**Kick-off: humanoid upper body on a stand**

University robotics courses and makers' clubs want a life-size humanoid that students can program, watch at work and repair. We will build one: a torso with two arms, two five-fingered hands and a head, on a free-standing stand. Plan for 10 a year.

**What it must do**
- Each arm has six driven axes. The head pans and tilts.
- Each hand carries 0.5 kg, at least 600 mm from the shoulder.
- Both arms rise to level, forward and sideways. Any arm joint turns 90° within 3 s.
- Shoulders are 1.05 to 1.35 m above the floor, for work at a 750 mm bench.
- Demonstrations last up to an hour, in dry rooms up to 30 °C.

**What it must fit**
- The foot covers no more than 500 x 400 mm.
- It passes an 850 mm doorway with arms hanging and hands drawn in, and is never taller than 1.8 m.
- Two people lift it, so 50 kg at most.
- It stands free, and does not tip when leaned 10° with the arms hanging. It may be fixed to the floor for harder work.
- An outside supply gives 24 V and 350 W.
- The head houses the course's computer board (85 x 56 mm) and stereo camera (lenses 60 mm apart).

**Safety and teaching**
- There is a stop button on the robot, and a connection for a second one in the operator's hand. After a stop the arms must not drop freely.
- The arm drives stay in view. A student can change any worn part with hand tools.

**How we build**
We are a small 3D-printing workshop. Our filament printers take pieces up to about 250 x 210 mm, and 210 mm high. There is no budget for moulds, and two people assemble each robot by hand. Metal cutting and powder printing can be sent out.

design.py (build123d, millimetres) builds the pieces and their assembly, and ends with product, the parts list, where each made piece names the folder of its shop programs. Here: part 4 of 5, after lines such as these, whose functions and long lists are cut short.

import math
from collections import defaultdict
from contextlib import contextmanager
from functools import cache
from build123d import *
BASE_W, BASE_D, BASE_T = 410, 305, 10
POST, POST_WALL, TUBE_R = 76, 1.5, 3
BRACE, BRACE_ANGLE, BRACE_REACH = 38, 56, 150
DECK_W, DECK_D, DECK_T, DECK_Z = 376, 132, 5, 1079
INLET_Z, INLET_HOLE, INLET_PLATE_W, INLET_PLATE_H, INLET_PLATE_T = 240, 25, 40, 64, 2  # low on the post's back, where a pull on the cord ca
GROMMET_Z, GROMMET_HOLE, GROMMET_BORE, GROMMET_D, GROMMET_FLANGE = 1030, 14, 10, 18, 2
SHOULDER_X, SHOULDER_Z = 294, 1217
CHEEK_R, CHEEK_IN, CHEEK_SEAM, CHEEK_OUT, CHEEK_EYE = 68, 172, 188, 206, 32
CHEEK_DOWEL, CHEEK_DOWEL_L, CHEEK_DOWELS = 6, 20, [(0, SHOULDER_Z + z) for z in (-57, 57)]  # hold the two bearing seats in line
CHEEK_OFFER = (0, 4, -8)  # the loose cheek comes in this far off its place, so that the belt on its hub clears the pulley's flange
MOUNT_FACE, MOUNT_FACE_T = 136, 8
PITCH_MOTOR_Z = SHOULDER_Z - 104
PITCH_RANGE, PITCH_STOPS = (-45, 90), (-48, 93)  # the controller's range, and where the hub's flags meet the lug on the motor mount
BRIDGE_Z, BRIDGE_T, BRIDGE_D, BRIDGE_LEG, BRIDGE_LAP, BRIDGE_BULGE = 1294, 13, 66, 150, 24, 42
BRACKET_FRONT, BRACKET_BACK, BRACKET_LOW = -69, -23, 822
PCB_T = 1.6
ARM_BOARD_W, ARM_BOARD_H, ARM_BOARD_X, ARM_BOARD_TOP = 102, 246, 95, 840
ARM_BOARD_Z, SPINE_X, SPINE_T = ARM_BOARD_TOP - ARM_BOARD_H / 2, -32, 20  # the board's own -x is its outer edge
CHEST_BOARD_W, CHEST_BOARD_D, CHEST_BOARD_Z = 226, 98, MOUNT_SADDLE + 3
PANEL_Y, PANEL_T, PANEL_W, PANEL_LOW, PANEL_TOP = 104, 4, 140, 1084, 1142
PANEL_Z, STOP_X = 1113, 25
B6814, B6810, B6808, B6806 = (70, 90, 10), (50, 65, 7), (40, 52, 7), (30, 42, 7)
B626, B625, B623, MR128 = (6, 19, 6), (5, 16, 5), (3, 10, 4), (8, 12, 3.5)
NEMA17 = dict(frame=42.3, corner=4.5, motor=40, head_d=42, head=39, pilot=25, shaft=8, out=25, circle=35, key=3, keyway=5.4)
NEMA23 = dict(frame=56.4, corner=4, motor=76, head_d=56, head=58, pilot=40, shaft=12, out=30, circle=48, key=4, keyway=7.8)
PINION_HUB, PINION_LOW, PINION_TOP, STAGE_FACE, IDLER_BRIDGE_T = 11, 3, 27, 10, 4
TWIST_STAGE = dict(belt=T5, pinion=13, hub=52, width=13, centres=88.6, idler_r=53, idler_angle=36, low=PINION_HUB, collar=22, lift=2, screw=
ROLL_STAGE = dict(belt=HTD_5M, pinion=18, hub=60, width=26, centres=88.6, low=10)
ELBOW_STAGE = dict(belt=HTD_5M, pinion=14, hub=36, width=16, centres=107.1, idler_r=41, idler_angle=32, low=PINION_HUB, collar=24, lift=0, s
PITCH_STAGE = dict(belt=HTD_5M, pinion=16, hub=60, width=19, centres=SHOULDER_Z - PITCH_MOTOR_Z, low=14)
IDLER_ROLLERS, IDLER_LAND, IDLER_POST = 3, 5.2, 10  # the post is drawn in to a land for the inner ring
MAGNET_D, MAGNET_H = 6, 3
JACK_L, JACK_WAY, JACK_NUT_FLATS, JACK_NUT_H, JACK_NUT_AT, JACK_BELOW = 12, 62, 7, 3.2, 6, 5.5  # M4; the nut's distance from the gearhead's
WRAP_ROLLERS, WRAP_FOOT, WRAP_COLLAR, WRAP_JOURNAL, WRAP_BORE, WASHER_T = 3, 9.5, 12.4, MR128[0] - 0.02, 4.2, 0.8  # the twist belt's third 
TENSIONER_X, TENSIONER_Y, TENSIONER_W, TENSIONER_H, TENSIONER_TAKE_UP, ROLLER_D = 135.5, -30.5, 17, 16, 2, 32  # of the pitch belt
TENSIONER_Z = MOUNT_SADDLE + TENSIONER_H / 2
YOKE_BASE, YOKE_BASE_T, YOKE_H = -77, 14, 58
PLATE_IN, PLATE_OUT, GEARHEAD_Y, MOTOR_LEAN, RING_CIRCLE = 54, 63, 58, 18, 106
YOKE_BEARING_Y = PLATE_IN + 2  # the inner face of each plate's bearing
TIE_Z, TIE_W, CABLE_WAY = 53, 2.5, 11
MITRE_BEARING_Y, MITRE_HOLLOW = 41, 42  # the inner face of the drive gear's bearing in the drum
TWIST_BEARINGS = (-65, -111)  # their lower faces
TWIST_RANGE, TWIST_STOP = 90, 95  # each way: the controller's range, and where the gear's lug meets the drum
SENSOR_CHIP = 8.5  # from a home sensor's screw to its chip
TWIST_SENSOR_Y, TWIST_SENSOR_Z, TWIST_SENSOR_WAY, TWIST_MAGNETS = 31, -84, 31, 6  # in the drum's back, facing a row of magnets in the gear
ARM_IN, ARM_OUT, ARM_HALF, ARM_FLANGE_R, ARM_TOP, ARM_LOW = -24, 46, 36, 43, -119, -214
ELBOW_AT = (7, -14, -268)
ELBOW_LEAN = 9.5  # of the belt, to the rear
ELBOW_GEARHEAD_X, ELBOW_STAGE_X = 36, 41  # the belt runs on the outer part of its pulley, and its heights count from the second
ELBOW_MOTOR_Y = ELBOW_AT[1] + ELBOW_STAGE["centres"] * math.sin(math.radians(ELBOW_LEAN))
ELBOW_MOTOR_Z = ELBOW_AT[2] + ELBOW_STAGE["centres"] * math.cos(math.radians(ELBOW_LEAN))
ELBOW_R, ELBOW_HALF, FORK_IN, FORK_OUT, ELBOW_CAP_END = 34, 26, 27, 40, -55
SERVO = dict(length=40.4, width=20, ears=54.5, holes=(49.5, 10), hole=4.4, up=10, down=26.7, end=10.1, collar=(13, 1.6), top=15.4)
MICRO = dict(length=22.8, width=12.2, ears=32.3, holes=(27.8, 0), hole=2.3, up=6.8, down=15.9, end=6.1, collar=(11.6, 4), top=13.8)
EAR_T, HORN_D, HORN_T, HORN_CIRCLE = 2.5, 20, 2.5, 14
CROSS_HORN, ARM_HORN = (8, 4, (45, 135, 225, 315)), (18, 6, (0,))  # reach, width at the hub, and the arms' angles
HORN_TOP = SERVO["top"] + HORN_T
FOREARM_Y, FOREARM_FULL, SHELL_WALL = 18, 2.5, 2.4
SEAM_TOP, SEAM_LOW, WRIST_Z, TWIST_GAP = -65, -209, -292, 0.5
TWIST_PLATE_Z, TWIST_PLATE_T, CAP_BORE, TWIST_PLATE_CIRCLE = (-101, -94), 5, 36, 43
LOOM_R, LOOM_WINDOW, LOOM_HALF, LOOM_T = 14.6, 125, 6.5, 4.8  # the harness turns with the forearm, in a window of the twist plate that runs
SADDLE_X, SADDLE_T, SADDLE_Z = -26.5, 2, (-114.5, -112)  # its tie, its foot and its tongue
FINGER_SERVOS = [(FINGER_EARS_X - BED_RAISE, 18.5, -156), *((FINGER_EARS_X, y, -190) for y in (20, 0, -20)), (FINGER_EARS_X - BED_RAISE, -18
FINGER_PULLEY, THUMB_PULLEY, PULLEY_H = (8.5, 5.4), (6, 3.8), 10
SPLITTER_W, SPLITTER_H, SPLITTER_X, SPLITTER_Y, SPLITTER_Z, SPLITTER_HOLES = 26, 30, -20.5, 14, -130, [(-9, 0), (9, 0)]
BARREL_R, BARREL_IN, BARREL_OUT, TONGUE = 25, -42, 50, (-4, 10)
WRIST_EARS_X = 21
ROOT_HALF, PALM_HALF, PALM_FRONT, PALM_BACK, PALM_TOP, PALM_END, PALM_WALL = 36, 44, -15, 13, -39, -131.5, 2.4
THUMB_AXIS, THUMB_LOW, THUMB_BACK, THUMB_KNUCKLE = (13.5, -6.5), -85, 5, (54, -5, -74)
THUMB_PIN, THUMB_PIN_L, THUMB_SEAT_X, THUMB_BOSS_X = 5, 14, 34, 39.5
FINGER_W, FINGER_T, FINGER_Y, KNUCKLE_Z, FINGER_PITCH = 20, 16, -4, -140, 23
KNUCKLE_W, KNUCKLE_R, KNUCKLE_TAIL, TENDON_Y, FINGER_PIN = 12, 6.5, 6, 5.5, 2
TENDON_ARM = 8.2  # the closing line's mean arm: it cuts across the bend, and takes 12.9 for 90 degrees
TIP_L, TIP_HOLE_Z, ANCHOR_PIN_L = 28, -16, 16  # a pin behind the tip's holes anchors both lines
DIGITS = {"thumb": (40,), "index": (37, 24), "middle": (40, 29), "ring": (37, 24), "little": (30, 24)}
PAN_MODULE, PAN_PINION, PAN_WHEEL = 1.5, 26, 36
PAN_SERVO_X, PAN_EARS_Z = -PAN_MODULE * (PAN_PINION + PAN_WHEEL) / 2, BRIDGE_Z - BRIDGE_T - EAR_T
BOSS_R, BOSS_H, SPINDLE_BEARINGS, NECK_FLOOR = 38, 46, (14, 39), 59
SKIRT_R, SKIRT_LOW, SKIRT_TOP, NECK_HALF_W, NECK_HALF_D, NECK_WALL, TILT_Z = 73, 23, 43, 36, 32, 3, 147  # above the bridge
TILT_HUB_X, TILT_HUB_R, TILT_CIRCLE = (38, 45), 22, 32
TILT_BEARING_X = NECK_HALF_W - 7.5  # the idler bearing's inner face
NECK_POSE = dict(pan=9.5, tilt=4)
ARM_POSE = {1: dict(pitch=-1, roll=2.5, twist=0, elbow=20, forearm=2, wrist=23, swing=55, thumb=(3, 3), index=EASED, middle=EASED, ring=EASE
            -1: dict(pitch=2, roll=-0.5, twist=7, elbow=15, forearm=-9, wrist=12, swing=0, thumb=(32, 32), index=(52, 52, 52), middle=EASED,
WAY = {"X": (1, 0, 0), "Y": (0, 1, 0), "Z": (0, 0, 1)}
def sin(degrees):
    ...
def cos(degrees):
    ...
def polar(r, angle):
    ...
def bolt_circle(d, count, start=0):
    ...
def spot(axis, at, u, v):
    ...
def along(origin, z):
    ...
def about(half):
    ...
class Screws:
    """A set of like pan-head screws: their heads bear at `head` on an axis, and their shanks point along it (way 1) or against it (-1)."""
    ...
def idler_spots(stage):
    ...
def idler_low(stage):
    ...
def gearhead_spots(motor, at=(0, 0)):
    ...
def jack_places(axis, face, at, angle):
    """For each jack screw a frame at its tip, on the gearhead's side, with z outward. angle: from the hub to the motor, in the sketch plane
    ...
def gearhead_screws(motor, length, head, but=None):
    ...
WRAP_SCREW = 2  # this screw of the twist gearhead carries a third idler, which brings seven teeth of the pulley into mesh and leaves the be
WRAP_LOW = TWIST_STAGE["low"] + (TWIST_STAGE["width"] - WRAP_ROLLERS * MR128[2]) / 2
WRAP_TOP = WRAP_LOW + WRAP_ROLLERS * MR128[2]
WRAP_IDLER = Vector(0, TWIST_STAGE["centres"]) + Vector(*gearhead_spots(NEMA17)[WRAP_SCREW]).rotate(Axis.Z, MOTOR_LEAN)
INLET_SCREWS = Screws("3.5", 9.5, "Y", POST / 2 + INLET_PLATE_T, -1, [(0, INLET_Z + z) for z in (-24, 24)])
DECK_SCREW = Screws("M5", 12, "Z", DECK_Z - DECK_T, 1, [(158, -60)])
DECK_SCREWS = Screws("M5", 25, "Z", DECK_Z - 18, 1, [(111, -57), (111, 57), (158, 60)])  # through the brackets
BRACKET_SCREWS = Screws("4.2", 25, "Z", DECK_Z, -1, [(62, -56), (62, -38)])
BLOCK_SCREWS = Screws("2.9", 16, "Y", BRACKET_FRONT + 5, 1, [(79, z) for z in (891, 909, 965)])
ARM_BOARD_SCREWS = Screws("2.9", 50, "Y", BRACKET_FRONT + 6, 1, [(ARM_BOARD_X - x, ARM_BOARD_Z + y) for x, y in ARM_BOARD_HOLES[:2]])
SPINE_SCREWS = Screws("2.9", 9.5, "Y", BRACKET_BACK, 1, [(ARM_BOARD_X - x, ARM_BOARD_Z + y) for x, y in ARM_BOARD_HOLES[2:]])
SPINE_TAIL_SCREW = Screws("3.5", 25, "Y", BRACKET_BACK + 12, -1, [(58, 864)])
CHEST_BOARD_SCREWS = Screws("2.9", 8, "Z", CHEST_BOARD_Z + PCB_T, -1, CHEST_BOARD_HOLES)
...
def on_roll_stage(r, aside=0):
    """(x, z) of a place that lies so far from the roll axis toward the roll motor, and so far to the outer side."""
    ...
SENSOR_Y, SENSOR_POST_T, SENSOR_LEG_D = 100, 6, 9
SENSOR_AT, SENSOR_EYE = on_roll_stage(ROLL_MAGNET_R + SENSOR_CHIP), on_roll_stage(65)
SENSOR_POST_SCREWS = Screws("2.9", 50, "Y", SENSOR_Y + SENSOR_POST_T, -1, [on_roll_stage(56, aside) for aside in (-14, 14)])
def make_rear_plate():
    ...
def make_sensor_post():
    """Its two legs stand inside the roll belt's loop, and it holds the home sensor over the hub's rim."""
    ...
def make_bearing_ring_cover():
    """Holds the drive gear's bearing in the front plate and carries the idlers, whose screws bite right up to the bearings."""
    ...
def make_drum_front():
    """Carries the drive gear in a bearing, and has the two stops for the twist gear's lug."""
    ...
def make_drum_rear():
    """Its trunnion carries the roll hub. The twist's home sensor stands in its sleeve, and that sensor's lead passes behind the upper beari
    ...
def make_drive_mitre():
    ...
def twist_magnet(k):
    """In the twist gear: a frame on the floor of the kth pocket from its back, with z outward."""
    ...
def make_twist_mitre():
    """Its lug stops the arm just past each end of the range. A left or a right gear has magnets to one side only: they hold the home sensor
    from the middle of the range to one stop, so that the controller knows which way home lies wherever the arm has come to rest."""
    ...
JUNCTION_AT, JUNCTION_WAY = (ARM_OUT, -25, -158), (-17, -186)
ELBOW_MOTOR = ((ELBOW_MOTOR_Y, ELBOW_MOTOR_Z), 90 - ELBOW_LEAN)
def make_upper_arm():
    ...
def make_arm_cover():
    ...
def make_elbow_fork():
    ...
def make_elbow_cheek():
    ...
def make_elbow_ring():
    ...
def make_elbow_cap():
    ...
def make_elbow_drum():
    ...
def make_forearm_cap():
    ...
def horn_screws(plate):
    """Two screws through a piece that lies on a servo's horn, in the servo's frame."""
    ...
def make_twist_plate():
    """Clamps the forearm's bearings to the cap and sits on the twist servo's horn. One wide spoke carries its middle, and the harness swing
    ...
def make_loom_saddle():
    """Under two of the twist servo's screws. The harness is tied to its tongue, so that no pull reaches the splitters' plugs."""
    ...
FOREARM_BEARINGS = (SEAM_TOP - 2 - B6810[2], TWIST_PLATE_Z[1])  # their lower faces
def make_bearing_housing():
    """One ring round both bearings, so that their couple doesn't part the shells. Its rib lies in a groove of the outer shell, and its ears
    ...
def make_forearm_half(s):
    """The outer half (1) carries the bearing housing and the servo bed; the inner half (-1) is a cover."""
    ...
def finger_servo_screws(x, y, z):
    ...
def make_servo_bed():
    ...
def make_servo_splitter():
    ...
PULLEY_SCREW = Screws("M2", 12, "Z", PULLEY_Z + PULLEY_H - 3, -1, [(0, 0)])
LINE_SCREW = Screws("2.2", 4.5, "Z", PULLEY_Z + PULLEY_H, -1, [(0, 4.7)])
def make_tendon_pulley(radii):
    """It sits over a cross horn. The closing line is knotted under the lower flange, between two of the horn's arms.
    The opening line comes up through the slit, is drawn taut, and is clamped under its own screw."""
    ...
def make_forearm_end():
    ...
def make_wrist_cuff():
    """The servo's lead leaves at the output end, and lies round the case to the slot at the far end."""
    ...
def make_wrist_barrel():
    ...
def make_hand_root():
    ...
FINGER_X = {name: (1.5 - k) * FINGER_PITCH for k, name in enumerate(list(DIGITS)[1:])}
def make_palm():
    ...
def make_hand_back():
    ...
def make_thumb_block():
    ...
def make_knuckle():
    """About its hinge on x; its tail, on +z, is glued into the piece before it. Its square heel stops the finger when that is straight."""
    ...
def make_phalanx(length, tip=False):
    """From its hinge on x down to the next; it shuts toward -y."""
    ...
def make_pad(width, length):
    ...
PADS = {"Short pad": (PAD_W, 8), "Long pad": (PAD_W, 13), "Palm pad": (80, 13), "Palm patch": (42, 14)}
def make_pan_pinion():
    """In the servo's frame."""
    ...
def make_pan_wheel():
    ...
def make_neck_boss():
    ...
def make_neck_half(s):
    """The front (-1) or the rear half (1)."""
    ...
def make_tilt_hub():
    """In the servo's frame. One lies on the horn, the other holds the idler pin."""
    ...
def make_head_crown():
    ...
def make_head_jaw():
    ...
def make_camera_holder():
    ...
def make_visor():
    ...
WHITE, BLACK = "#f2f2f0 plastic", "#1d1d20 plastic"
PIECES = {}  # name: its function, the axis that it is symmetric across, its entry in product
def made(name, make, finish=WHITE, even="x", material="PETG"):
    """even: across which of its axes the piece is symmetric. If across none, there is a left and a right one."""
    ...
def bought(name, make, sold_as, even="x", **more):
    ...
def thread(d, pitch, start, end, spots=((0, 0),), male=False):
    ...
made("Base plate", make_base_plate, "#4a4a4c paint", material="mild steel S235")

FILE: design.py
made("Post", make_post, "chrome", material="stainless steel 304")
made("Inlet plate", make_inlet_plate, "stainless steel", material="stainless steel 304")
made("Brace", make_brace, "chrome", material="stainless steel 304")
made("Deck", make_deck, "stainless steel", material="stainless steel 304")
made("Motor mount", make_motor_mount, even=None)
made("Inner cheek", make_inner_cheek, even="y")
made("Outer cheek", make_outer_cheek, even="y")
made("Left bridge", lambda: make_bridge(1))
made("Right bridge", lambda: make_bridge(-1))
made("Board bracket", make_board_bracket, even=None, material="PA12")
made("Rear bracket", make_rear_bracket, even=None)
made("Board spine", make_board_spine, even=None, material="PA12")
made("Notched block", make_notched_block, even=None)
made("Rear panel", make_rear_panel)
made("Arm board", make_arm_board, "#7a4524 plastic", "y", "FR4")
made("Chest board", make_chest_board, "#7a4524 plastic", material="FR4")
made("Pitch shaft", make_pitch_shaft, even="y")
made("Pitch hub", lambda: make_hub(PITCH_HUB))
made("Roll hub", lambda: make_hub(ROLL_HUB), material="PA12")
made("Twist hub", lambda: make_hub(TWIST_HUB))
made("Elbow hub", lambda: make_hub(ELBOW_HUB))
made("Tensioner", make_tensioner, even="z")
made("Tensioner roller", make_tensioner_roller, material="PA12")
made("Idler spacer", make_idler_spacer, "blackened steel", material="steel C45")
made("Twist pulley", lambda: make_motor_pulley(TWIST_STAGE), material="PA12")
made("Motor pulley", lambda: make_motor_pulley(ELBOW_STAGE), material="PA12")
made("Pulley bush", make_pulley_bush, "brass", "y", "brass C360")
made("Twist idler bridge", lambda: make_idler_bridge(TWIST_STAGE))
made("Elbow idler bridge", lambda: make_idler_bridge(ELBOW_STAGE))
made("Yoke base", make_yoke_base, BLACK, "y")
made("Front plate", make_front_plate, BLACK, None)
made("Rear plate", make_rear_plate, BLACK, None, "PA12")
made("Sensor post", make_sensor_post, even=None)
made("Twist bearing cover", make_bearing_ring_cover, BLACK)
made("Drum front", make_drum_front, BLACK, material="PA12")
made("Drum rear", make_drum_rear, BLACK, material="PA12")
made("Drive mitre gear", make_drive_mitre, BLACK, material="PA12")
made("Twist mitre gear", make_twist_mitre, BLACK, material="PA12")
made("Upper arm", make_upper_arm, even=None)
made("Arm cover", make_arm_cover, even=None)
made("Elbow fork", make_elbow_fork, BLACK, None, "PA12")
made("Elbow cheek", make_elbow_cheek, BLACK, None)
made("Elbow bearing cover", make_elbow_ring, BLACK)
made("Elbow cap", make_elbow_cap, BLACK, "z")
made("Elbow drum", make_elbow_drum, BLACK, "y")
made("Forearm cap", make_forearm_cap)
made("Twist plate", make_twist_plate, even="y")
made("Loom saddle", make_loom_saddle, even="y")
made("Bearing housing", make_bearing_housing, even="y", material="PA12")
made("Forearm outer shell", lambda: make_forearm_half(1), even="y")
made("Forearm inner shell", lambda: make_forearm_half(-1), even="y")
made("Servo bed", make_servo_bed, even="y")
made("Servo splitter", make_servo_splitter, "#7a4524 plastic", material="FR4")
made("Tendon pulley", lambda: make_tendon_pulley(FINGER_PULLEY), material="PA12")
made("Thumb pulley", lambda: make_tendon_pulley(THUMB_PULLEY), material="PA12")
made("Forearm end", make_forearm_end, even="y")
made("Wrist cuff", make_wrist_cuff, BLACK, "y")
made("Wrist barrel", make_wrist_barrel, BLACK, "y")
made("Hand root", make_hand_root, BLACK, None)
made("Palm", make_palm, even=None)
made("Hand back", make_hand_back, even=None)
made("Thumb block", make_thumb_block, even=None)
made("Knuckle", make_knuckle, BLACK)
made("Fingertip", lambda: make_phalanx(TIP_L, tip=True))
for phalanx in sorted({length for lengths in DIGITS.values() for length in lengths}):
    made(f"Phalanx {phalanx}", lambda length=phalanx: make_phalanx(length))
for pad, pad_size in PADS.items():
    made(pad, lambda size=pad_size: make_pad(*size), "#34343c rubber", material="rubber")
made("Pan pinion", make_pan_pinion, material="PA12")
made("Pan wheel", make_pan_wheel, material="PA12")
made("Neck boss", make_neck_boss, material="PA12")
made("Neck front", lambda: make_neck_half(-1), BLACK, material="PA12")
made("Neck rear", lambda: make_neck_half(1), BLACK, material="PA12")
made("Tilt hub", make_tilt_hub)
made("Head jaw", make_head_jaw, material="PA12")
made("Head crown", make_head_crown, material="PA12")
made("Camera holder", make_camera_holder)
made("Visor", make_visor, "#121214 plastic", material="acrylic")

# The pulleys overhang, so the gearheads are of the kind with two ball bearings on the output: the belts pull with 450 N at most, when a shoulder motor stalls.
STEPPERS = {"Pitch motor": (NEMA23, "NEMA 23 stepper motor 56 x 76, 1.9 N m, 2 A, 24 V, with planetary gearhead 10:1, 15 N m, 500 N radial", 850, 720),
            "Arm motor": (NEMA17, "NEMA 17 stepper motor 42 x 40, 0.45 N m, 1.7 A, 24 V, with planetary gearhead 24:1, 6 N m, 500 N radial", 240, 300),
            "Roll motor": (NEMA17, "NEMA 17 stepper motor 42 x 40, 0.45 N m, 1.7 A, 24 V, with planetary gearhead 40:1, 10 N m, 500 N radial", 240, 300)}
for title, (unit, sold, body_grams, head_grams) in STEPPERS.items():
    bought(title, lambda m=unit: make_stepper_body(m), sold, material="laminated steel", finish="black paint", grams=body_grams)
    bought(f"{title} gearhead", lambda m=unit: make_stepper_head(m), sold, material="steel", finish="aluminium" if unit is NEMA23 else "blackened steel", grams=head_grams,
           threads=thread(4, 0.7, 0, -10, gearhead_spots(unit)))
    bought(f"{title} shaft", lambda m=unit: make_stepper_shaft(m), sold, material="steel", finish="ground steel", grams=unit["shaft"] ** 2 // 5, threads=thread(3, 0.5, unit["out"], unit["out"] - 8))
    bought(f"{title} plug", make_stepper_plug, sold, material="PA6", finish="white plastic", grams=1)
MICRO_STALL = 0.55
SERVO_AMPS, MICRO_AMPS = 3.2, 1.2  # stalled, on 6 V
STANDARD_SERVO = f"hobby servo standard 65 g, digital, 270 deg, 3.2 N m, 6 V, {SERVO_AMPS} A stalled"
MICRO_SERVO = f"hobby servo micro 20 g, digital, metal gears, 270 deg, {MICRO_STALL} N m, 6 V, {MICRO_AMPS} A stalled"
bought("Servo", lambda: make_servo_case(SERVO), STANDARD_SERVO, "y", material="aluminium and PA6", finish="#8e1c24 plastic", grams=62)
bought("Servo horn", make_servo_horn, STANDARD_SERVO, "y", material="aluminium", finish="aluminium", grams=4, threads=thread(3, 0.5, HORN_TOP, SERVO["top"], bolt_circle(HORN_CIRCLE, 4)))
bought("Micro servo", lambda: make_servo_case(MICRO), MICRO_SERVO, "y", material="aluminium and PA6", finish="black plastic", grams=19.3)
bought("Micro servo output", make_micro_output, MICRO_SERVO, "y", material="brass", finish="brass", grams=0.7, threads=thread(2, 0.4, MICRO["top"], MICRO["top"] - 4.5))
bought("Cross horn", lambda: make_micro_horn(CROSS_HORN), "servo horn, cross, 16 across, for a 4.8 spline of 21 teeth", "y", material="PA6-GF30", finish="black plastic", grams=0.3)
bought("Arm horn", lambda: make_micro_horn(ARM_HORN), "servo horn, single arm, 18 long, for a 4.8 spline of 21 teeth", "y", material="aluminium", finish="aluminium", grams=0.7)
BEARINGS = {B6814: ("6814", "ball bearing 6814-2RS, 70 x 90 x 10", 134), B6810: ("6810", "thin section ball bearing 6810-2RS, 50 x 65 x 7", 52),
            B6808: ("6808", "thin section ball bearing 6808-2RS, 40 x 52 x 7", 33), B6806: ("6806", "thin section ball bearing 6806-2RS, 30 x 42 x 7", 25), B626: ("626", "BEARING 626", 8)}
for sizes, (number, sold, grams) in BEARINGS.items():
    for ring, share in (("outer", 0.7), ("inner", 0.3)):
        bought(f"Bearing {number} {ring} ring", lambda b=sizes, r=ring: make_bearing_ring(b, r == "outer"), sold, material="bearing steel", finish="ground steel", grams=round(grams * share))
bought("Idler bearing", lambda: make_tube(*B623[:2], 0, B623[2]), "BEARING 623")
bought("Tensioner bearing", lambda: make_tube(*B625[:2], 0, B625[2]), "BEARING 625")
bought("Axle washer", lambda: make_tube(AXLE_WASHER_BORE, AXLE_WASHER_D, 0, AXLE_WASHER_T), "ISO7089 M5")
bought("Large washer", lambda: make_tube(AXLE_WASHER_BORE, LARGE_WASHER_D, 0, AXLE_WASHER_T), "large or penny washer ISO7093 M5, 15 x 1, zinc steel", material="mild steel", finish="zinc steel", grams=1.2)
bought("Wrap idler bearing", lambda: make_tube(*MR128[:2], 0, MR128[2]), "miniature ball bearing MR128-ZZ, 8 x 12 x 3.5", material="bearing steel", finish="ground steel", grams=1)
bought("Idler washer", lambda: make_tube(4.3, 9, 0, WASHER_T), "ISO7089 M4")
bought("Idler screw", lambda: make_cap_screw(30), "ISO4762 M4x30")  # class 12.9
# The belts run open: their cords are aramid, which bears the small idlers where steel breaks. They are wearing parts.
BELTS = {"Pitch belt": (PITCH_STAGE, 415, 34), "Roll belt": (ROLL_STAGE, 385, 38), "Twist belt": (TWIST_STAGE, 360, 10), "Elbow belt": (ELBOW_STAGE, 345, 24)}
for title, (belt_stage, belt_length, grams) in BELTS.items():
    bought(title, lambda s=belt_stage: make_belt(s), f"timing belt {belt_stage['belt']['name']}, {belt_stage['width'] - 1} wide, endless, {belt_length} long", "z",
           material="polyurethane rubber", finish="#ecebe0 plastic", grams=grams)
bought("Pitch pulley", make_pitch_pulley, "timing pulley HTD 5M, 16 teeth, 18 mm belt, bore 12, keyway, made to order", material="aluminium", finish="aluminium", grams=22,
       threads=[{"male": False, "d": 4, "pitch": 0.7, "from": [0, -PULLEY_HUB_D / 2, SET_SCREW_Z], "to": [0, -NEMA23["shaft"] / 2, SET_SCREW_Z]}])
bought("Set screw", lambda: make_set_screw(4), "ISO4026 M4x4")
bought("Roll pulley", make_roll_pulley, "timing pulley HTD 5M, 18 teeth, 25 mm belt, flanged, bore 8, keyway", material="aluminium", finish="aluminium", grams=36,
       threads=[{"male": False, "d": 4, "pitch": 0.7, "from": [0, -ROLL_SET_SCREW_R - 1.5, ROLL_SET_SCREW_Z], "to": [0, -NEMA17["shaft"] / 2, ROLL_SET_SCREW_Z]}])
bought("Long set screw", lambda: make_set_screw(6), "ISO4026 M4x6")
bought("Jack screw", lambda: make_set_screw(JACK_L), f"ISO4026 M4x{JACK_L}")
bought("Jack nut", make_nut, "ISO4032 M4")
bought("Cheek dowel", lambda: make_pin(CHEEK_DOWEL, CHEEK_DOWEL_L), f"ISO2338 {CHEEK_DOWEL}x{CHEEK_DOWEL_L}")
bought("Grommet", make_grommet, "push-in rubber grommet for a 14 hole in a 1.5 wall, bore 10", material="rubber", finish="black rubber", grams=1)
bought("Lock nut", make_lock_nut, "ISO7040 M5")
TIES = {"Cable tie": ((YOKE_BASE, YOKE_BASE + YOKE_BASE_T), CABLE_WAY), "Loom tie": ((SADDLE_Z[0], SADDLE_Z[1] + LOOM_T), LOOM_HALF)}  # in the yoke's cable way, and on the forearm's saddle
for title, loop in TIES.items():
    bought(title, lambda s=loop: make_cable_tie(*s), "cable tie 2.5 x 100, nylon, 80 N", "y", material="PA6", finish="black plastic", grams=0.3, flexible=True)
bought("Insert M5", lambda: make_tube(5, 6, -8, 0), "INSERT M5x8")
bought("Magnet", make_magnet, "MAGNET 6x3")
bought("Encoder magnet", make_magnet, "disc magnet 6 x 3, magnetised across its diameter", material="neodymium", finish="nickel", grams=0.6)
bought("Finger pin", lambda: make_pin(FINGER_PIN, FINGER_W), f"ISO2338 {FINGER_PIN}x{FINGER_W}")
bought("Anchor pin", lambda: make_pin(FINGER_PIN, ANCHOR_PIN_L), f"ISO2338 {FINGER_PIN}x{ANCHOR_PIN_L}")
bought("Thumb pin", lambda: make_pin(THUMB_PIN, THUMB_PIN_L), f"ISO2338 {THUMB_PIN}x{THUMB_PIN_L}")
bought("Wrist pin", lambda: make_pin(6, 12), "ISO2338 6x12")
bought("Tilt pin", lambda: make_pin(6, 16), "ISO2338 6x16")
bought("Home sensor", make_sensor_board, "Hall switch module 5 V, 14 x 22", material="FR4", finish="#b3202a plastic", grams=2)
bought("Junction module", make_sensor_board, "I2C extender module 5 V, 14 x 22", material="FR4", finish="#b3202a plastic", grams=2)
bought("Elbow encoder", make_encoder_board, "magnetic angle sensor module AS5600, 5 V, 23 x 23", "y", material="FR4", finish="white plastic", grams=3)
bought("Stereo camera", make_camera, "USB stereo camera module 5 V 1 W, 60 mm base", material="FR4", finish="black plastic", grams=25)
bought("Computer", make_computer, "single-board computer Raspberry Pi 4, 5.1 V 3 A", material="FR4", finish="green plastic", grams=50)
bought("Computer converter", make_converter, "step-down converter module 24 V to 5.1 V, 5 A, 63 x 27", material="FR4", finish="blue plastic", grams=22)
STOP_BUTTON, INLET = "emergency stop button 22 mm, 40 mm head, twist release, 1 NC", "aviation connector WS20, 20 mm panel socket, 4 pins, 500 V, 25 A"

bought("Stop button body", make_emergency_stop_body, STOP_BUTTON, material="pa6", finish="black plastic", grams=14, threads=thread(22, 1.5, -13, -0.5, male=True))
bought("Stop button head", make_emergency_stop_head, STOP_BUTTON, material="pa6", finish="red plastic", grams=14)
bought("Stop button nut", make_emergency_stop_nut, STOP_BUTTON, material="pa6", finish="grey plastic", grams=4, threads=thread(22, 1.5, -8, -2))
bought("Stop button contacts", make_emergency_stop_contacts, STOP_BUTTON, material="pa6", finish="grey plastic", grams=17)
bought("Supply socket shell", make_circular_gx_shell, INLET, material="zinc alloy, nickel plated", finish="nickel", grams=14.9, threads=thread(20, 1, 0, 13, male=True))
bought("Supply socket insert", make_circular_gx_insert, INLET, material="phenolic", finish="black plastic", grams=2.4)
bought("Supply socket pins", make_circular_gx_pins, INLET, material="brass, silver plated", finish="brass", grams=2)
bought("Supply socket nut", make_circular_gx_nut, INLET, material="brass, nickel plated", finish="nickel", grams=2.4, threads=thread(20, 1, 2, 4))
bought("Barrel socket", make_barrel_socket, "DC barrel socket 5.5 x 2.1 with screw terminals, 5 A", material="PVC", finish="black plastic", grams=6)
bought("Lead flag", make_lead_flag, "self-adhesive cable flag label 26 x 16", "y", material="PET", finish="white plastic", grams=0.2)
bought("Barrel plug", make_barrel_plug, "DC barrel plug 5.5 x 2.1 with screw terminals, 5 A", material="PVC", finish="black plastic", grams=6)


@cache
def shape(name):
    return PIECES[name][0]()


# ---------------------------------------------------------------- putting it together

copies, bodies = defaultdict(list), defaultdict(list)
joins, joints, stops, couples, drives, tools, cables, steps = [], [], [], [], [], [], [], [[]]
X, Y, Z, NX, NY, NZ = (1, 0, 0), (0, 1, 0), (0, 0, 1), (-1, 0, 0), (0, -1, 0), (0, 0, -1)
FLIP = {"x": Rot(0, 0, 0), "y": Rot(0, 0, 180), "z": Rot(0, 180, 0), None: Rot(0, 0, 0)}


def facing(origin, z, y):
    return Plane(origin, x_dir=Vector(y).cross(Vector(z)), z_dir=z).location


def digits(vector, places=4):
    return [round(v, places) + 0.0 for v in vector]


class Link:
    """A frame on a moving body. Everything is told for the left side; side -1 mirrors it."""

    def __init__(self, body, frame=Location(), side=1):
        self.body, self.frame, self.side = body, frame, side

    def at(self, place):
        return Link(self.body, self.frame * place, self.side)

    def point(self, p):
        x, y, z = (self.frame * Location(tuple(p))).position
        return digits((self.side * x, y, z))

    def way(self, v):
        x, y, z = (self.frame * Location(tuple(v))).position - self.frame.position
        return digits(Vector(self.side * x, y, z).normalized())

    def copy(self, name):
        if name not in PIECES:
            name = f"{'Left' if self.side > 0 else 'Right'} {name.lower()}"
        place = Plane(self.point((0, 0, 0)), x_dir=Vector(self.way(X)) * self.side, z_dir=self.way(Z)).location
        copies[name].append(place * FLIP[PIECES[name][1]] if self.side < 0 else place)
        bodies[self.body].append(f"{name}-{len(copies[name])}")
        return bodies[self.body][-1]

    def step(self, names, come=None, travel=60, off=None):
        """off: it comes in so far beside its place, and is then slid home."""
        if off:
            way_in = {"path": [digits(Vector(self.point(move)) - Vector(self.point((0, 0, 0)))) for move in (off, Vector(come) * travel)]}
        else:
            way_in = {"from": self.way(come), "travel": travel} if come else {}
        steps[-1].append({"put": names} | way_in)

    def put(self, name, come=None, travel=60, **held):
        """Fits a piece from a side. held: the kind of join and the copy that it is joined to."""
        copy = self.copy(name)
        self.step([copy], come, travel)
        joins.extend([copy, other, kind] for kind, other in held.items())
        return copy

    def screw(self, screws, deep=8):
        name = f"Screw {screws.size}x{screws.length:g}"
        bought(name, lambda: make_screw(screws.size, screws.length), f"{'ISO7045' if screws.size[0] == 'M' else 'TAPPING'} {screws.size}x{screws.length:g}")
        back = tuple(-screws.way * v for v in WAY[screws.axis])
        self.step([self.at(along(spot(screws.axis, screws.head, u, v), back)).copy(name) for u, v in screws.spots], back, screws.length + deep)

    @contextmanager
    def group(self, name, come=None, travel=120, off=None):
        """What is built aside and then fitted as one."""
        name = f"{name} {sum(map(len, copies.values()))}"
        steps.append([])
        yield
        inside = steps.pop()
        steps[-1].append({"group": name, "steps": inside})
        self.step([f"@{name}"], come, travel, off)

    def hinge(self, name, axis, pose=0, ends=None):
        """The next link, turned by pose about an axis through this frame's origin."""
        joints.append({"name": name, "type": "hinge", "on": self.body, "moves": name, "at": self.point((0, 0, 0)), "axis": digits(Vector(self.way(axis)) * self.side)}
                      | ({"range": [ends[0] - pose, ends[1] - pose]} if ends else {}))
        return Link(name, self.frame * Location((0, 0, 0), axis, pose), self.side)


def press(*pairs):
    joins.extend([a, b, "press"] for a, b in pairs)


def fit_bearing(housing, shaft, sizes, origin, axis, come, travel=30):
    """Its rings go with two links; origin and axis are in the housing's frame."""
    place = housing.at(along(origin, axis))
    rings = [Link(link.body, place.frame, link.side).copy(f"Bearing {BEARINGS[sizes][0]} {ring} ring") for link, ring in ((housing, "outer"), (shaft, "inner"))]
    housing.step(rings, come, travel)
    return rings


def fit_stepper(face, name, kind, stage, lean, screws, jacks=()):
    """A geared stepper on its plate, with its pulley and jack screws. Gives the drive's two copies and the pulley."""
    motor = STEPPERS[kind][0]
    rotor = face.at(Rot(0, 0, lean)).hinge(name, Z)
    for jack in jacks:
        jack.at(Pos(0, 0, JACK_NUT_AT)).put("Jack nut", NZ, 14)
    parts = [face.copy(kind), face.copy(f"{kind} gearhead"), rotor.copy(f"{kind} shaft"), face.at(Pos(0, motor["frame"] / 2, 5 - motor["head"] - motor["motor"])).copy(f"{kind} plug")]
    face.step(parts, NZ, 130)
    face.screw(screws)
    for jack in jacks:
        jack.at(Pos(0, 0, JACK_L)).put("Jack screw", Z, 40)
    if stage is PITCH_STAGE:
        pulley = rotor.put("Pitch pulley", Z, 40)
        rotor.at(along((0, -PULLEY_HUB_D / 2, SET_SCREW_Z), NY)).put("Set screw", Z, 10)
    elif stage is ROLL_STAGE:
        pulley = rotor.put("Roll pulley", Z, 40)
        rotor.at(along((0, -ROLL_SET_SCREW_R, ROLL_SET_SCREW_Z), NY)).put("Long set screw", Z, 14)
    else:
        with rotor.group("pulley", Z, 40):
            pulley = rotor.put("Twist pulley" if stage is TWIST_STAGE else "Motor pulley")
            rotor.at(Pos(0, 0, PINION_LOW) * Rot(0, 0, 90)).put("Pulley bush", NZ, 15, glue=pulley)
        rotor.screw(PINION_SCREW)
    return parts[1:3], pulley


def fit_hub(nose, name, hub, shaft):
    copy = nose.put(name, Z, 40, press=shaft)
    nose.screw(hub.screws)
    for magnet in hub.magnets[:1]:
        nose.at(Pos(*magnet, hub.face + hub.flag - MAGNET_H)).put("Magnet", Z, 10, glue=copy)
    return copy


def lay_belt(frame, name, stage):
    belt = frame.at(Pos(0, 0, stage["low"] + stage["width"] / 2)).copy(name)
    steps[-1].append({"put": [belt], "in_place": "wound"})  # it is endless, and is laid on while it is slack
    return belt


def couple_belt(belt, rotor, joint, pulley, hub):
    couples.append({"follows": rotor, "drive": joint, "between": [pulley, hub], "belt": belt})


def fit_belt(frame, name, stage, rotor, joint, pulley, hub, bridge=None):
    couple_belt(lay_belt(frame, name, stage), rotor, joint, pulley, hub)
    if bridge:
        for k in range(IDLER_ROLLERS):
            frame.step([frame.at(Pos(*p, idler_low(stage) + k * B623[2])).copy("Idler bearing") for p in idler_spots(stage)], Z, 30)
        frame.put(bridge, Z, 30)
        frame.screw(idler_screws(stage))


def fit_wrap_idler(frame):
    """It stands on the gearhead, and so moves with the motor when the belt is tightened."""
    foot = frame.at(Pos(WRAP_IDLER))
    foot.put("Idler spacer", Z, 30)
    for k in range(WRAP_ROLLERS):
        foot.at(Pos(0, 0, WRAP_LOW + k * MR128[2])).put("Wrap idler bearing", Z, 30)
    foot.at(Pos(0, 0, WRAP_TOP)).put("Idler washer", Z, 10)
    foot.at(Pos(0, 0, WRAP_TOP + WASHER_T)).put("Idler screw", Z, 45)


def fit_tensioner(torso):
    with torso.group("tensioner", X, 60):
        torso.at(Pos(0, 0, TENSIONER_Z)).put("Tensioner")
        torso.at(facing((TENSIONER_X, JACK_NUT_Y, TENSIONER_Z), NY, X)).put("Lock nut", X, 20)
        axle = torso.at(along((TENSIONER_AXLE.head - 3 * B625[2], TENSIONER_Y, TENSIONER_Z), X))
        axle.at(Pos(0, 0, -2 * AXLE_WASHER_T)).put("Large washer", Z, 10)
        axle.at(Pos(0, 0, -AXLE_WASHER_T)).put("Axle washer", Z, 10)
        with axle.group("roller", Z, 20):
            roller = axle.put("Tensioner roller")
            for k in range(3):
                axle.at(Pos(0, 0, k * B625[2])).put("Tensioner bearing", Z, 20, press=roller)
        torso.screw(TENSIONER_AXLE)
        back = torso.at(facing((TENSIONER_X - TENSIONER_W / 2, TENSIONER_Y, TENSIONER_Z), NX, Z))
        back.put("Large washer", Z, 15)
        back.at(Pos(0, 0, AXLE_WASHER_T)).put("Lock nut", Z, 15)  # tightened to 1.2 N m above its drag
    torso.screw(TENSIONER_JACK)
    torso.screw(TENSIONER_SCREWS)


def fit_micro_servo(case, output, come, screws, link, horn):
    """case and output: the servo's frame, on the two bodies. Its ears are screwed down before its horn goes on."""
    parts = [case.copy("Micro servo"), output.copy("Micro servo output")]
    case.step(parts, come)
    link.screw(screws)
    output.put(horn, Z, 10)
    return parts


def fit_tie(link, name, holder):
    tie = link.copy(name)
    steps[-1].append({"put": [tie], "in_place": "tied"})
    joins.append([tie, holder, "tie"])


def fit_sensor(face, name="Home sensor"):
    face.put(name, Z, 12)
    face.screw(Screws("2.9", 8, "Z", PCB_T, -1, [(0, 0)]))


def drive(joint, by, rated, peak, speed, **more):
    """A belt drive is rated by the teeth in mesh on its motor pulley, at 3.7 N a tooth for each mm of width (T5: 2.4 N), and by 70 % of its motor's stall; a servo at a third of its stall torque."""
    drives.append({"joint": joint, "by": list(by), "rated": rated, "peak": peak, "speed": speed, **more})


def build_stand(stand):
    base = stand.put("Base plate")
    post = stand.put("Post", Z, weld=base)  # TIG fillets, with 309L filler between stainless tube and mild steel
    for turn in range(0, 360, 90):
        foot = stand.at(Rot(0, 0, turn) * facing((*BRACE_VENTS[0], BASE_T), (-cos(BRACE_ANGLE), 0, sin(BRACE_ANGLE)), Y))
        joins.append([foot.put("Brace", X, weld=base), post, "weld"])
    stand.at(Pos(0, 0, DECK_Z - DECK_T)).put("Deck", Z, weld=post)
    stand.at(along((0, POST / 2, GROMMET_Z), Y)).put("Grommet", Z, 10)
    socket = stand.at(facing((0, POST / 2, INLET_Z), Y, Z))
    with socket.group("inlet", Z, 30):
        socket.put("Inlet plate")
        shell, insert, pins = (socket.copy(f"Supply socket {part}") for part in ("shell", "insert", "pins"))
        socket.step([shell, insert, pins], NZ, 30)
        press((insert, shell), (pins, insert))
        socket.put("Supply socket nut", Z, 30)
    stand.screw(INLET_SCREWS)


def build_torso_side(torso, s):
    """One side of the torso with its pitch drive, and the bracket and board below it. Gives the yoke's link."""
    yoke = torso.at(Pos(SHOULDER_X, 0, SHOULDER_Z)).hinge(f"{s} pitch", NX, ARM_POSE[torso.side]["pitch"], PITCH_RANGE)
    with torso.group("side", Z, 260):
        mount = torso.put("Motor mount")
        for u, v in DECK_SCREW.spots + DECK_SCREWS.spots:
            torso.at(along((u, v, DECK_Z), NZ)).put("Insert M5", Z, 15, press=mount)
        motor, pulley = fit_stepper(torso.at(facing((MOUNT_FACE, 0, PITCH_MOTOR_Z), X, Y)), f"{s} pitch motor", "Pitch motor", PITCH_STAGE, -90, gearhead_screws(NEMA23, 16, MOUNT_FACE_T))
        fit_tensioner(torso)
        fit_sensor(torso.at(facing(PITCH_SENSOR_AT, X, Z)))
        with torso.group("cheek", X, 60, CHEEK_OFFER):  # with the belt hung on its hub, and the roller slid back
            inner = torso.put("Inner cheek")
            dowels = [torso.at(along((CHEEK_SEAM - CHEEK_DOWEL_L / 2, *at), X)).put("Cheek dowel", Z, 15, press=inner) for at in CHEEK_DOWELS]
            outer = torso.put("Outer cheek", X)
            first = fit_bearing(torso, yoke, B6814, (CHEEK_IN, *PITCH_AXIS), X, NX)
            second = fit_bearing(torso, yoke, B6814, (CHEEK_OUT, *PITCH_AXIS), NX, X)
            shaft = yoke.put("Pitch shaft", X)
            press((first[0], inner), (second[0], outer), (first[1], shaft), (second[1], shaft), *((dowel, outer) for dowel in dowels))
            torso.screw(CHEEK_TOP_SCREWS)
            hub = fit_hub(yoke.at(facing((CHEEK_IN - SHOULDER_X, 0, 0), NX, Z)), "Pitch hub", PITCH_HUB, shaft)
        fit_belt(torso.at(facing((MOUNT_FACE, *PITCH_AXIS), X, NZ)), "Pitch belt", PITCH_STAGE, f"{s} pitch motor", f"{s} pitch", pulley, hub)
        torso.screw(CHEEK_LOW_SCREWS)
    stops.extend({"joint": f"{s} pitch", "at": end - ARM_POSE[torso.side]["pitch"], "between": [hub, mount]} for end in PITCH_STOPS)
    drive(f"{s} pitch", motor, 15, 21.5, 60)  # 37.5:1, seven teeth in mesh
    torso.screw(DECK_SCREW)
    torso.put("Rear bracket", Y)
    with torso.group("bracket", NY, 150):
        torso.put("Board bracket")
        torso.put("Notched block", X)
        torso.screw(BLOCK_SCREWS)
        board = torso.at(facing((ARM_BOARD_X, BRACKET_BACK, ARM_BOARD_Z), Y, Z))
        with board.group("arm board", Z, 30):
            board.put("Board spine")
            board.put("Arm board", NZ, 30)
            torso.screw(SPINE_SCREWS)
        torso.screw(ARM_BOARD_SCREWS)
        torso.screw(SPINE_TAIL_SCREW)
    torso.screw(DECK_SCREWS, 30)
    torso.screw(BRACKET_SCREWS)
    return yoke


def build_chest(torso):
    torso.at(Pos(0, 0, CHEST_BOARD_Z)).put("Chest board", Z, 150)
    torso.screw(CHEST_BOARD_SCREWS)
    with torso.group("panel", Y, 80):
        torso.put("Rear panel")
        stop = torso.at(facing((STOP_X, PANEL_Y, PANEL_Z), Y, X))
        stop.step([stop.copy("Stop button body"), stop.copy("Stop button head")], Z, 30)
        stop.put("Stop button nut", NZ, 30)
        stop.put("Stop button contacts", NZ, 30)
    torso.screw(PANEL_SCREWS)


def build_neck(torso):
    bridge = torso.at(Pos(0, 0, BRIDGE_Z))
    neck = bridge.hinge("pan", Z, NECK_POSE["pan"], (-70, 70))
    head = neck.at(Pos(0, 0, TILT_Z)).hinge("tilt", X, NECK_POSE["tilt"], (-25, 25))
    pan_case, ratio = bridge.at(Pos(PAN_SERVO_X, 0, PAN_EARS_Z - BRIDGE_Z)), -PAN_WHEEL / PAN_PINION
    pinion_link = pan_case.hinge("pan servo", Z, ratio * NECK_POSE["pan"])
    with bridge.group("bridge", Z, 80):
        bridge.put("Left bridge")
        bridge.put("Right bridge", Z)
        pan_servo = [pan_case.copy("Servo"), pinion_link.copy("Servo horn")]
        pan_case.step(pan_servo, NZ)
        bridge.screw(PAN_SERVO_SCREWS)
        pinion = pinion_link.put("Pan pinion", Z)
        pinion_link.screw(horn_screws(5))
        with bridge.group("neck", Z):
            boss = bridge.put("Neck boss")
            low = fit_bearing(bridge, neck, B6806, (0, 0, SPINDLE_BEARINGS[0]), Z, NZ)
            high = fit_bearing(bridge, neck, B6806, (0, 0, SPINDLE_BEARINGS[1]), Z, Z)
            wheel = neck.put("Pan wheel", NZ)
            press((low[0], boss), (high[0], boss), (low[1], wheel), (high[1], wheel))
            with neck.group("column", Z):
                neck.put("Neck front")
                tilt_case, horn = (link.at(facing((TILT_EARS_X, 0, 0), NX, Y)) for link in (neck.at(Pos(0, 0, TILT_Z)), head))
                tilt_servo = [tilt_case.copy("Servo"), horn.copy("Servo horn")]
                neck.step(tilt_servo, Y)
                with neck.group("idler hub", Y):  # the pin is pressed in on the bench, with the inner ring on an anvil
                    _, inner = fit_bearing(neck, head, B626, (TILT_BEARING_X, 0, TILT_Z), X, None)
                    pin = head.at(along((TILT_HUB_X[1], 0, 0), NX)).put("Tilt pin", NZ, 20, press=inner)
                    head.at(facing((-TILT_EARS_X, 0, 0), X, Y)).put("Tilt hub", Z, 20, glue=pin)
                neck.put("Neck rear", Y)
                neck.screw(NECK_SCREWS)
                neck.screw(TILT_SERVO_SCREWS)
                horn.put("Tilt hub", Z)
                horn.screw(horn_screws(3.5))
            neck.screw(SPINDLE_SCREWS)
        bridge.screw(BOSS_SCREWS)
    for side in (1, -1):
        Link(torso.body, side=side).screw(BRIDGE_SCREWS)
    with head.group("jaw", Z):
        head.put("Head jaw")
        with head.group("holder", Z):
            head.put("Camera holder")
            head.put("Stereo camera", NY)
            head.screw(CAMERA_SCREWS)
            head.put("Computer", Y)
            head.screw(COMPUTER_SCREWS)
            head.put("Computer converter", Y)
            head.screw(CONVERTER_SCREWS)
        head.screw(HOLDER_SCREWS)
    for screws in JAW_SCREWS:
        head.screw(screws)
    crown = head.put("Head crown", Z)
    head.screw(CROWN_SCREWS, 50)
    head.put("Visor", NY, glue=crown)
    couples.append({"follows": "pan servo", "drive": "pan", "ratio": ratio, "between": [pinion, wheel]})
    drive("pan", pan_servo, 1.4, 4.2, 90)
    drive("tilt", tilt_servo, 1.05, 3.2, 90)
    return neck, head

def build_upper_arm(arm, drum, s, pose):
    """From the twist gear to the elbow drum. Gives the elbow's link and the gear."""
    fork = arm.at(Pos(*ELBOW_AT))
    elbow = fork.hinge(f"{s} elbow", NX, pose["elbow"], (0, 120))
    shaft = arm.at(facing((0, 0, 0), NZ, Y))
    gear = shaft.put("Twist mitre gear")
    for k in range(TWIST_MAGNETS):
        shaft.at(twist_magnet(k)).put("Magnet", Z, 10, glue=gear)
    for z in TWIST_BEARINGS:
        press((fit_bearing(drum, arm, B6810, (0, 0, z), Z, NZ, 70)[1], gear))
    body = arm.put("Upper arm", NZ, press=gear)
    arm.screw(ARM_SCREWS)
    stage = fork.at(facing((ELBOW_STAGE_X - ELBOW_AT[0], 0, 0), X, (0, sin(ELBOW_LEAN), cos(ELBOW_LEAN))))
    face = arm.at(facing((ELBOW_GEARHEAD_X, ELBOW_MOTOR_Y, ELBOW_MOTOR_Z), X, Y))
    jacks = [arm.at(place) for place in jack_places("X", ELBOW_GEARHEAD_X, *ELBOW_MOTOR)]
    motor, pulley = fit_stepper(face, f"{s} elbow motor", "Arm motor", ELBOW_STAGE, 90 - ELBOW_LEAN, gearhead_screws(NEMA17, 16, ARM_OUT - ELBOW_GEARHEAD_X), jacks)
    fit_sensor(arm.at(facing(JUNCTION_AT, X, Z)), "Junction module")
    housing = fork.put("Elbow fork", NZ, press=body)
    fork.screw(FORK_SCREWS)
    outer = fit_bearing(fork, elbow, B6808, (FORK_OUT, 0, 0), NX, X)
    stage.put("Elbow bearing cover", Z, 20)
    stage.screw(ELBOW_RING_SCREWS)
    barrel = elbow.put("Elbow drum", NX, 90)
    elbow.at(along((-FORK_IN - B6808[2] - 1, 0, 0), X)).put("Encoder magnet", NZ, 10, glue=barrel)
    with fork.group("cheek", NX, 30):
        cheek = fork.put("Elbow cheek")
        inner = fit_bearing(fork, elbow, B6808, (-FORK_IN, 0, 0), NX, X)
    press((outer[0], housing), (inner[0], cheek), (outer[1], barrel), (inner[1], barrel), (cheek, housing))
    fork.screw(ELBOW_CHEEK_SCREWS)
    with fork.group("cap", NX, 30):
        fork.put("Elbow cap")
        fork.put("Elbow encoder", X)
        fork.screw(ENCODER_SCREWS)
    fork.screw(ELBOW_CAP_SCREWS)
    hub = fit_hub(elbow.at(facing((FORK_OUT, 0, 0), X, (0, 1, -1))), "Elbow hub", ELBOW_HUB, barrel)
    fit_belt(stage, "Elbow belt", ELBOW_STAGE, f"{s} elbow motor", f"{s} elbow", pulley, hub, "Elbow idler bridge")
    arm.put("Arm cover", NY)  # it hides a jack screw, and so follows the belt
    arm.screw(COVER_SCREWS)
    drive(f"{s} elbow", motor, 6.6, 9.5, 60)  # 62:1, six teeth in mesh
    return elbow, gear


def build_shoulder(yoke, s, pose):
    """The yoke with its two motors, the drum and the upper arm. Gives the links from the drum to the elbow.
    The twist hub turns by roll plus twist. With its gear in front, the moment of a forearm held forward is taken off the roll drive, and not added to it."""
    drum = yoke.hinge(f"{s} roll", NY, pose["roll"], (-2, 90))  # further in the forearm meets the hanging leads, further out a raised hand could pass 1.8 m
    arm = drum.hinge(f"{s} twist", Z, pose["twist"], about(TWIST_RANGE))
    crown = drum.hinge(f"{s} twist gear", NY, pose["twist"])
    front, rear = (yoke.at(facing((0, k * GEARHEAD_Y, 0), (0, k, 0), (-k * sin(MOTOR_LEAN), 0, cos(MOTOR_LEAN)))) for k in (-1, 1))

    def motor_on(k, frame, stage, name, kind, but=None):
        face = frame.at(Pos(0, stage["centres"], 0) * Rot(0, 0, MOTOR_LEAN))
        jacks = [yoke.at(place) for place in jack_places("Y", k * GEARHEAD_Y, *yoke_motor(k))]
        return fit_stepper(face, name, kind, stage, -MOTOR_LEAN, gearhead_screws(NEMA17, 12, PLATE_OUT - GEARHEAD_Y, but), jacks)

    base = yoke.put("Yoke base", X)
    yoke.screw(YOKE_SCREWS)
    with yoke.group("front plate", NY):
        plate = yoke.put("Front plate")
        front_bearing = fit_bearing(yoke, crown, B6814, (0, -YOKE_BEARING_Y, 0), NY, NY)
        front.put("Twist bearing cover", Z, 20)
        front.screw(RING_SCREWS)
        twist_motor, twist_pulley = motor_on(-1, front, TWIST_STAGE, f"{s} twist motor", "Arm motor", WRAP_SCREW)
    yoke.screw(PLATE_SCREWS[0])
    with yoke.group("arm", Y, 160):
        elbow, twist_gear = build_upper_arm(arm, drum, s, pose)
        with drum.group("drum front", NY):
            half = drum.put("Drum front")
            inside = fit_bearing(drum, crown, B6814, (0, -MITRE_BEARING_Y, 0), NY, Y, 60)
            drive_gear = crown.at(facing((0, 0, 0), NY, Z)).put("Drive mitre gear", NZ, 90)
        with drum.group("drum rear", Y):
            back = drum.put("Drum rear")
            fit_sensor(drum.at(facing((SENSOR_CHIP, TWIST_SENSOR_Y, TWIST_SENSOR_Z), NY, NX)))
        drum.screw(DRUM_SCREWS)
    with yoke.group("rear plate", Y):
        rear_plate = yoke.put("Rear plate")
        rear_bearing = fit_bearing(yoke, drum, B6814, (0, YOKE_BEARING_Y, 0), Y, Y)
        roll_motor, roll_pulley = motor_on(1, rear, ROLL_STAGE, f"{s} roll motor", "Roll motor")
    yoke.screw(PLATE_SCREWS[1])
    press((front_bearing[0], plate), (front_bearing[1], drive_gear), (inside[0], half), (inside[1], drive_gear), (rear_bearing[0], rear_plate), (rear_bearing[1], back))
    flag, nose = polar(1, 225 if yoke.side > 0 else 180), YOKE_BEARING_Y + B6814[2]
    twist_hub = fit_hub(crown.at(facing((0, -nose, 0), NY, (flag[0], 0, flag[1]))), "Twist hub", TWIST_HUB, drive_gear)
    fit_belt(front, "Twist belt", TWIST_STAGE, f"{s} twist motor", f"{s} twist gear", twist_pulley, twist_hub, "Twist idler bridge")
    fit_wrap_idler(front)
    roll_belt = lay_belt(rear, "Roll belt", ROLL_STAGE)  # it is hung between the pulley's flanges, and the hub, which has none, slides into it
    roll_hub = fit_hub(drum.at(facing((0, nose, 0), Y, Z)), "Roll hub", ROLL_HUB, back)
    couple_belt(roll_belt, f"{s} roll motor", f"{s} roll", roll_pulley, roll_hub)
    fit_tie(yoke.at(Pos(0, 0, TIE_Z)), "Cable tie", base)
    with yoke.group("sensor", Y, 50):
        yoke.put("Sensor post")
        fit_sensor(yoke.at(facing(spot("Y", SENSOR_Y, *SENSOR_AT), NY, spot("Y", 0, *on_roll_stage(-1)))))
    yoke.screw(SENSOR_POST_SCREWS)
    stops.extend({"joint": f"{s} twist", "at": end - pose["twist"], "between": [twist_gear, half]} for end in about(TWIST_STOP))
    couples.append({"follows": f"{s} twist gear", "drive": f"{s} twist", "ratio": 1, "between": [drive_gear, twist_gear]})
    drive(f"{s} roll", roll_motor, 15, 21.5, 35)  # 133:1, six teeth in mesh. The loaded arm asks 13.5 N m at most, the twist's share included, which is 283 N in a belt of 555 N
    drive(f"{s} twist", twist_motor, 5.8, 8.3, 60, **{"with": f"{s} roll"})  # 96:1, seven teeth in mesh. The loaded forearm asks 5.1 N m at most, which is 123 N in a belt of 200 N
    return drum, arm, elbow


def build_digit(root, holder, name, lengths, angles):
    """Knuckles and phalanges from a frame on the first hinge. Gives each link with its length."""
    chain, link = [], root
    for k, (length, angle) in enumerate(zip((*lengths, TIP_L), angles)):
        link.put("Knuckle", NZ, 15, glue=holder)
        link = link.hinge(f"{name} {k + 1}", NX, angle, (0, 90))
        holder = link.put("Fingertip" if k == len(lengths) else f"Phalanx {length}", NZ, 18)
        link.at(along((-FINGER_W / 2, 0, 0), X)).put("Finger pin", NZ, 22, glue=holder)
        if k == len(lengths):
            link.at(along((-ANCHOR_PIN_L / 2, 0, TIP_HOLE_Z), X)).put("Anchor pin", NZ, 20, glue=holder)
        pad = "Short pad" if length < TIP_L or length == DIGITS["little"][0] else "Long pad"
        link.at(facing((0, -FINGER_T / 2, -KNUCKLE_R - 1 - PADS[pad][1] / 2), NY, Z)).put(pad, Z, 4, glue=holder)
        chain.append((link, length))
        link = link.at(Pos(0, 0, -length))
    return chain


def build_hand(hand, s, pose):
    thumb = hand.at(Pos(*THUMB_AXIS, 0)).hinge(f"{s} thumb swing", NZ, pose["swing"], (0, 80))
    block_frame = thumb.at(Pos(-THUMB_AXIS[0], -THUMB_AXIS[1], 0))
    palm = hand.put("Palm")
    servo = fit_micro_servo(hand.at(facing((*THUMB_AXIS, THUMB_EARS_Z), Z, NY)), thumb.at(Pos(0, 0, THUMB_EARS_Z)), NY, THUMB_SERVO_SCREWS, hand, "Arm horn")
    thumb_block = block_frame.put("Thumb block", Z)
    block_frame.screw(THUMB_HORN_SCREW, 45)
    with hand.group("root", Z, 20):
        root = hand.put("Hand root")
        hand.at(Pos(*THUMB_AXIS, PALM_TOP - THUMB_PIN_L / 2)).put("Thumb pin", NZ, 20, glue=root)
    hand.screw(ROOT_SCREWS)
    chains = {"thumb": build_digit(block_frame.at(facing(THUMB_KNUCKLE, NX, Z)), thumb_block, f"{s} thumb", DIGITS["thumb"], pose["thumb"])}
    for name, x in FINGER_X.items():
        chains[name] = build_digit(hand.at(Pos(x, FINGER_Y, KNUCKLE_Z)), palm, f"{s} {name}", DIGITS[name], pose[name])
    hand.put("Hand back", Y)
    hand.screw(BACK_SCREWS)
    hand.screw(BACK_SCREW)
    hand.at(facing((0, PALM_FRONT, PALM_END + 8.5), NY, Z)).put("Palm pad", Z, 3, glue=palm)
    if hand.side < 0:
        hand.at(facing((19, PALM_FRONT, PALM_END + 22.2), NY, Z)).put("Palm patch", Z, 3, glue=palm)
    drive(f"{s} thumb swing", servo, round(MICRO_STALL / 3, 2), MICRO_STALL, 300)
    tools.append({"on": palm, "at": hand.point((0, PALM_FRONT - 15, -110)), "payload_kg": 0.5})
    return block_frame, chains


def pulley_radii(digit):
    return THUMB_PULLEY if digit == "thumb" else FINGER_PULLEY


def couple_digit(name, chain, radius, servo):
    """One line passes all the hinges of a digit on like arms, so each has the same torque: the line's pull, less a tenth for its sheath, times that arm."""
    first, ratio = chain[0][0].body, round(len(chain) * TENDON_ARM / radius, 1)
    couples.append({"follows": f"{name} servo", "drive": first, "ratio": ratio, "cable": True})
    couples.extend({"follows": link.body, "drive": first, "ratio": 1, "cable": True} for link, _ in chain[1:])
    stall = 0.9 * MICRO_STALL * TENDON_ARM / radius
    drive(first, servo, round(stall / 3, 2), round(stall, 2), round(400 / ratio, -1))


def build_forearm(elbow, s, pose):
    cap = elbow.at(Pos(0, FOREARM_Y, 0))
    forearm = cap.hinge(f"{s} forearm", Z, pose["forearm"], (-90, 90))
    wrist = forearm.at(Pos(0, 0, WRIST_Z))
    hand = wrist.hinge(f"{s} wrist", NX, pose["wrist"], (-45, 45))
    pulleys = {}
    with cap.group("forearm", NZ, 90):
        shaft = cap.put("Forearm cap")
        with forearm.group("housing", NZ, 40):
            housing = forearm.put("Bearing housing")
            rings = [fit_bearing(forearm, cap, B6810, (0, 0, z), Z, come) for z, come in zip(FOREARM_BEARINGS, (Z, NZ))]
        press(*((outer, housing) for outer, _ in rings), *((inner, shaft) for _, inner in rings))
        cap.put("Twist plate", NZ)
        cap.screw(TWIST_PLATE_SCREWS)
        with forearm.group("bed", NZ):
            forearm.put("Servo bed")
            twist_servo = [link.at(Pos(0, 0, TWIST_EARS_Z) * Rot(0, 0, 180)).copy(name) for link, name in ((forearm, "Servo"), (cap, "Servo horn"))]
            forearm.step(twist_servo, Z)
            forearm.screw(TWIST_SERVO_SCREWS)
            saddle = forearm.put("Loom saddle", NX, 20)
            forearm.screw(SADDLE_SCREWS)
            for name, at in zip(DIGITS, FINGER_SERVOS):
                case = forearm.at(facing(at, NX, NY))
                output = case.hinge(f"{s} {name} servo", Z)
                servo = fit_micro_servo(case, output, NZ, finger_servo_screws(*at), forearm, "Cross horn")
                output.put("Thumb pulley" if name == "thumb" else "Tendon pulley", Z, 20)
                pulleys[name] = (output, servo)
                output.screw(PULLEY_SCREW)
                output.screw(LINE_SCREW)
            for y in about(SPLITTER_Y):
                forearm.at(facing((SPLITTER_X, y, SPLITTER_Z), NX, Z)).put("Servo splitter", Z, 12)
            forearm.screw(SPLITTER_SCREWS)
        cap.screw(horn_screws(TWIST_PLATE_T).moved(TWIST_EARS_Z))
        fit_tie(forearm.at(facing((SADDLE_X, 0, 0), NX, Y)), "Loom tie", saddle)
        forearm.put("Forearm outer shell", X)
        forearm.screw(HOUSING_SCREWS)
        forearm.screw(BED_SCREWS)
        with wrist.group("wrist", NZ, 40):
            wrist.put("Wrist cuff")
            wrist_servo = [link.at(facing((WRIST_EARS_X, 0, 0), NX, NY)).copy(name) for link, name in ((wrist, "Servo"), (hand, "Servo horn"))]
            wrist.step(wrist_servo, NX)
            wrist.screw(WRIST_SERVO_SCREWS)
            with hand.group("hand", NX):
                thumb, chains = build_hand(hand, s, pose)
            hand.screw(WRIST_HORN_SCREWS)
            root = next(name for name in reversed(bodies[hand.body]) if "hand root" in name)
            pin = hand.at(along((TONGUE[0] - 0.5 - B626[2], 0, 0), X)).put("Wrist pin", NZ, 20, glue=root)
            with wrist.group("barrel", NX):
                barrel = wrist.put("Wrist barrel")
                idler = fit_bearing(wrist, hand, B626, (TONGUE[0] - 0.5, 0, 0), NX, X)
            press((idler[0], barrel), (idler[1], pin))
            wrist.put("Forearm end", Z, 90)
            wrist.screw(CUFF_SCREWS)
            wrist.screw(BARREL_SCREWS)
        forearm.put("Forearm inner shell", NX)
        for screws in (SHELL_SCREWS, *END_SCREWS):
            forearm.screw(screws)
    cap.screw(TENON_SCREWS)
    drive(f"{s} forearm", twist_servo, 1.05, 3.2, 90)
    drive(f"{s} wrist", wrist_servo, 1.05, 3.2, 300)
    for name, (_, servo) in pulleys.items():
        couple_digit(f"{s} {name}", chains[name], pulley_radii(name)[0], servo)
    return cap, forearm, hand, thumb, chains, pulleys


# ---------------------------------------------------------------- wiring

RED, SOOT, GREEN, BLUE, PURPLE, ORANGE, YELLOW, BROWN, IVORY = (f"{c} plastic" for c in "#c8242c #18181a #1f7a66 #2a4aa8 #7a3070 #e8681c #e0cc40 #5a3018 #efefec".split())
WINDINGS = {"pitch": (RED, BLUE), "twist": (RED, SOOT), "roll": (GREEN, RED), "elbow": (BLUE, PURPLE)}  # a twisted pair for each of a stepper's two windings
SERVO_CORES, SWITCH_CORES, BUS_CORES = (ORANGE, RED, BROWN), (GREEN, RED, SOOT), (GREEN, YELLOW, RED, SOOT)
CORE_D, SIGNAL_D, PAIR_D, POWER_D, LOOM_D, LINE_D = 0.7, 1.5, 2, 2.4, 4, 0.8
PLUG_H, TERMINAL_H = 7, 4
# Where the spare length of the leads hangs, on the left (1) and on the right (-1)
MOTOR_LOOPS = {1: {"twist": [(64, -70, 1140), (68, -78, 1071), (90, -82, 1016), (130, -82, 1000), (147, -80, 1062), (128, -78, 1150)],
                   "roll": [(80, -72, 1140), (80, -78, 1090), (100, -80, 1066), (122, -78, 1090), (118, -74, 1155)],
                   "elbow": [(94, -74, 1140), (98, -88, 1060), (104, -90, 1000), (135, -90, 996), (158, -88, 1050), (134, -82, 1150)]},
               -1: {"twist": [(52, -72, 1135), (54, -86, 1037), (85, -88, 985), (142, -88, 982), (165, -86, 1025), (144, -84, 1087), (128, -78, 1160)],
                    "roll": [(58, -76, 1140), (48, -80, 1104), (71, -80, 1065), (109, -82, 1052), (129, -80, 1086), (122, -76, 1158)],
                    "elbow": [(72, -76, 1140), (60, -92, 1050), (80, -94, 1005), (125, -94, 1002), (156, -92, 1045), (138, -88, 1100), (124, -82, 1162)]}}
LOOM_LOOPS = {1: [[(70, 50, 1200), (34, -20, 1186), (68, -62, 1176), (109, -96, 1100), (160, -100, 1034), (186, -98, 1040), (191, -90, 1098), (183, -80, 1175), (160, -72, 1212), (128, -50, 1224), (116, -18, 1224)],
                  [(62, 46, 1206), (28, -22, 1192), (52, -64, 1172), (94, -98, 1112), (120, -104, 1040), (159, -106, 976), (182, -104, 1018), (150, -94, 1089), (122, -80, 1176), (108, -46, 1208), (112, -14, 1219)]],
              -1: [[(102, 58, 1196), (110, 20, 1217)], [(96, 54, 1200), (104, 16, 1219)]]}
SPARE_LEADS = {1: [[(70, -72, 1150), (116, -92, 1110), (110, -98, 1058), (83, -98, 1018), (58, -98, 988)],
                   [(90, -76, 1160), (124, -108, 1100), (125, -112, 1000), (139, -104, 912), (171, -90, 820), (140, -88, 725), (96, -88, 645), (86, -88, 598)]],
               -1: [[(70, -66, 1160), (100, -92, 1148), (93, -98, 1110), (98, -98, 1070)],
                    [(84, -70, 1170), (132, -96, 1150), (147, -100, 1100), (162, -102, 1042), (140, -102, 995), (102, -102, 966)]]}
FLAGS = [(1, (118, -74, 1155), (0.2, -0.2, -1)), (1, (116, -92, 1110), (-0.3, 0.2, 0.9)), (-1, (72, -76, 1140), (0.4, 0.4, 0.8)), (-1, (52, -72, 1135), (-0.1, -0.3, -0.9))]  # side, place on a lead, its way
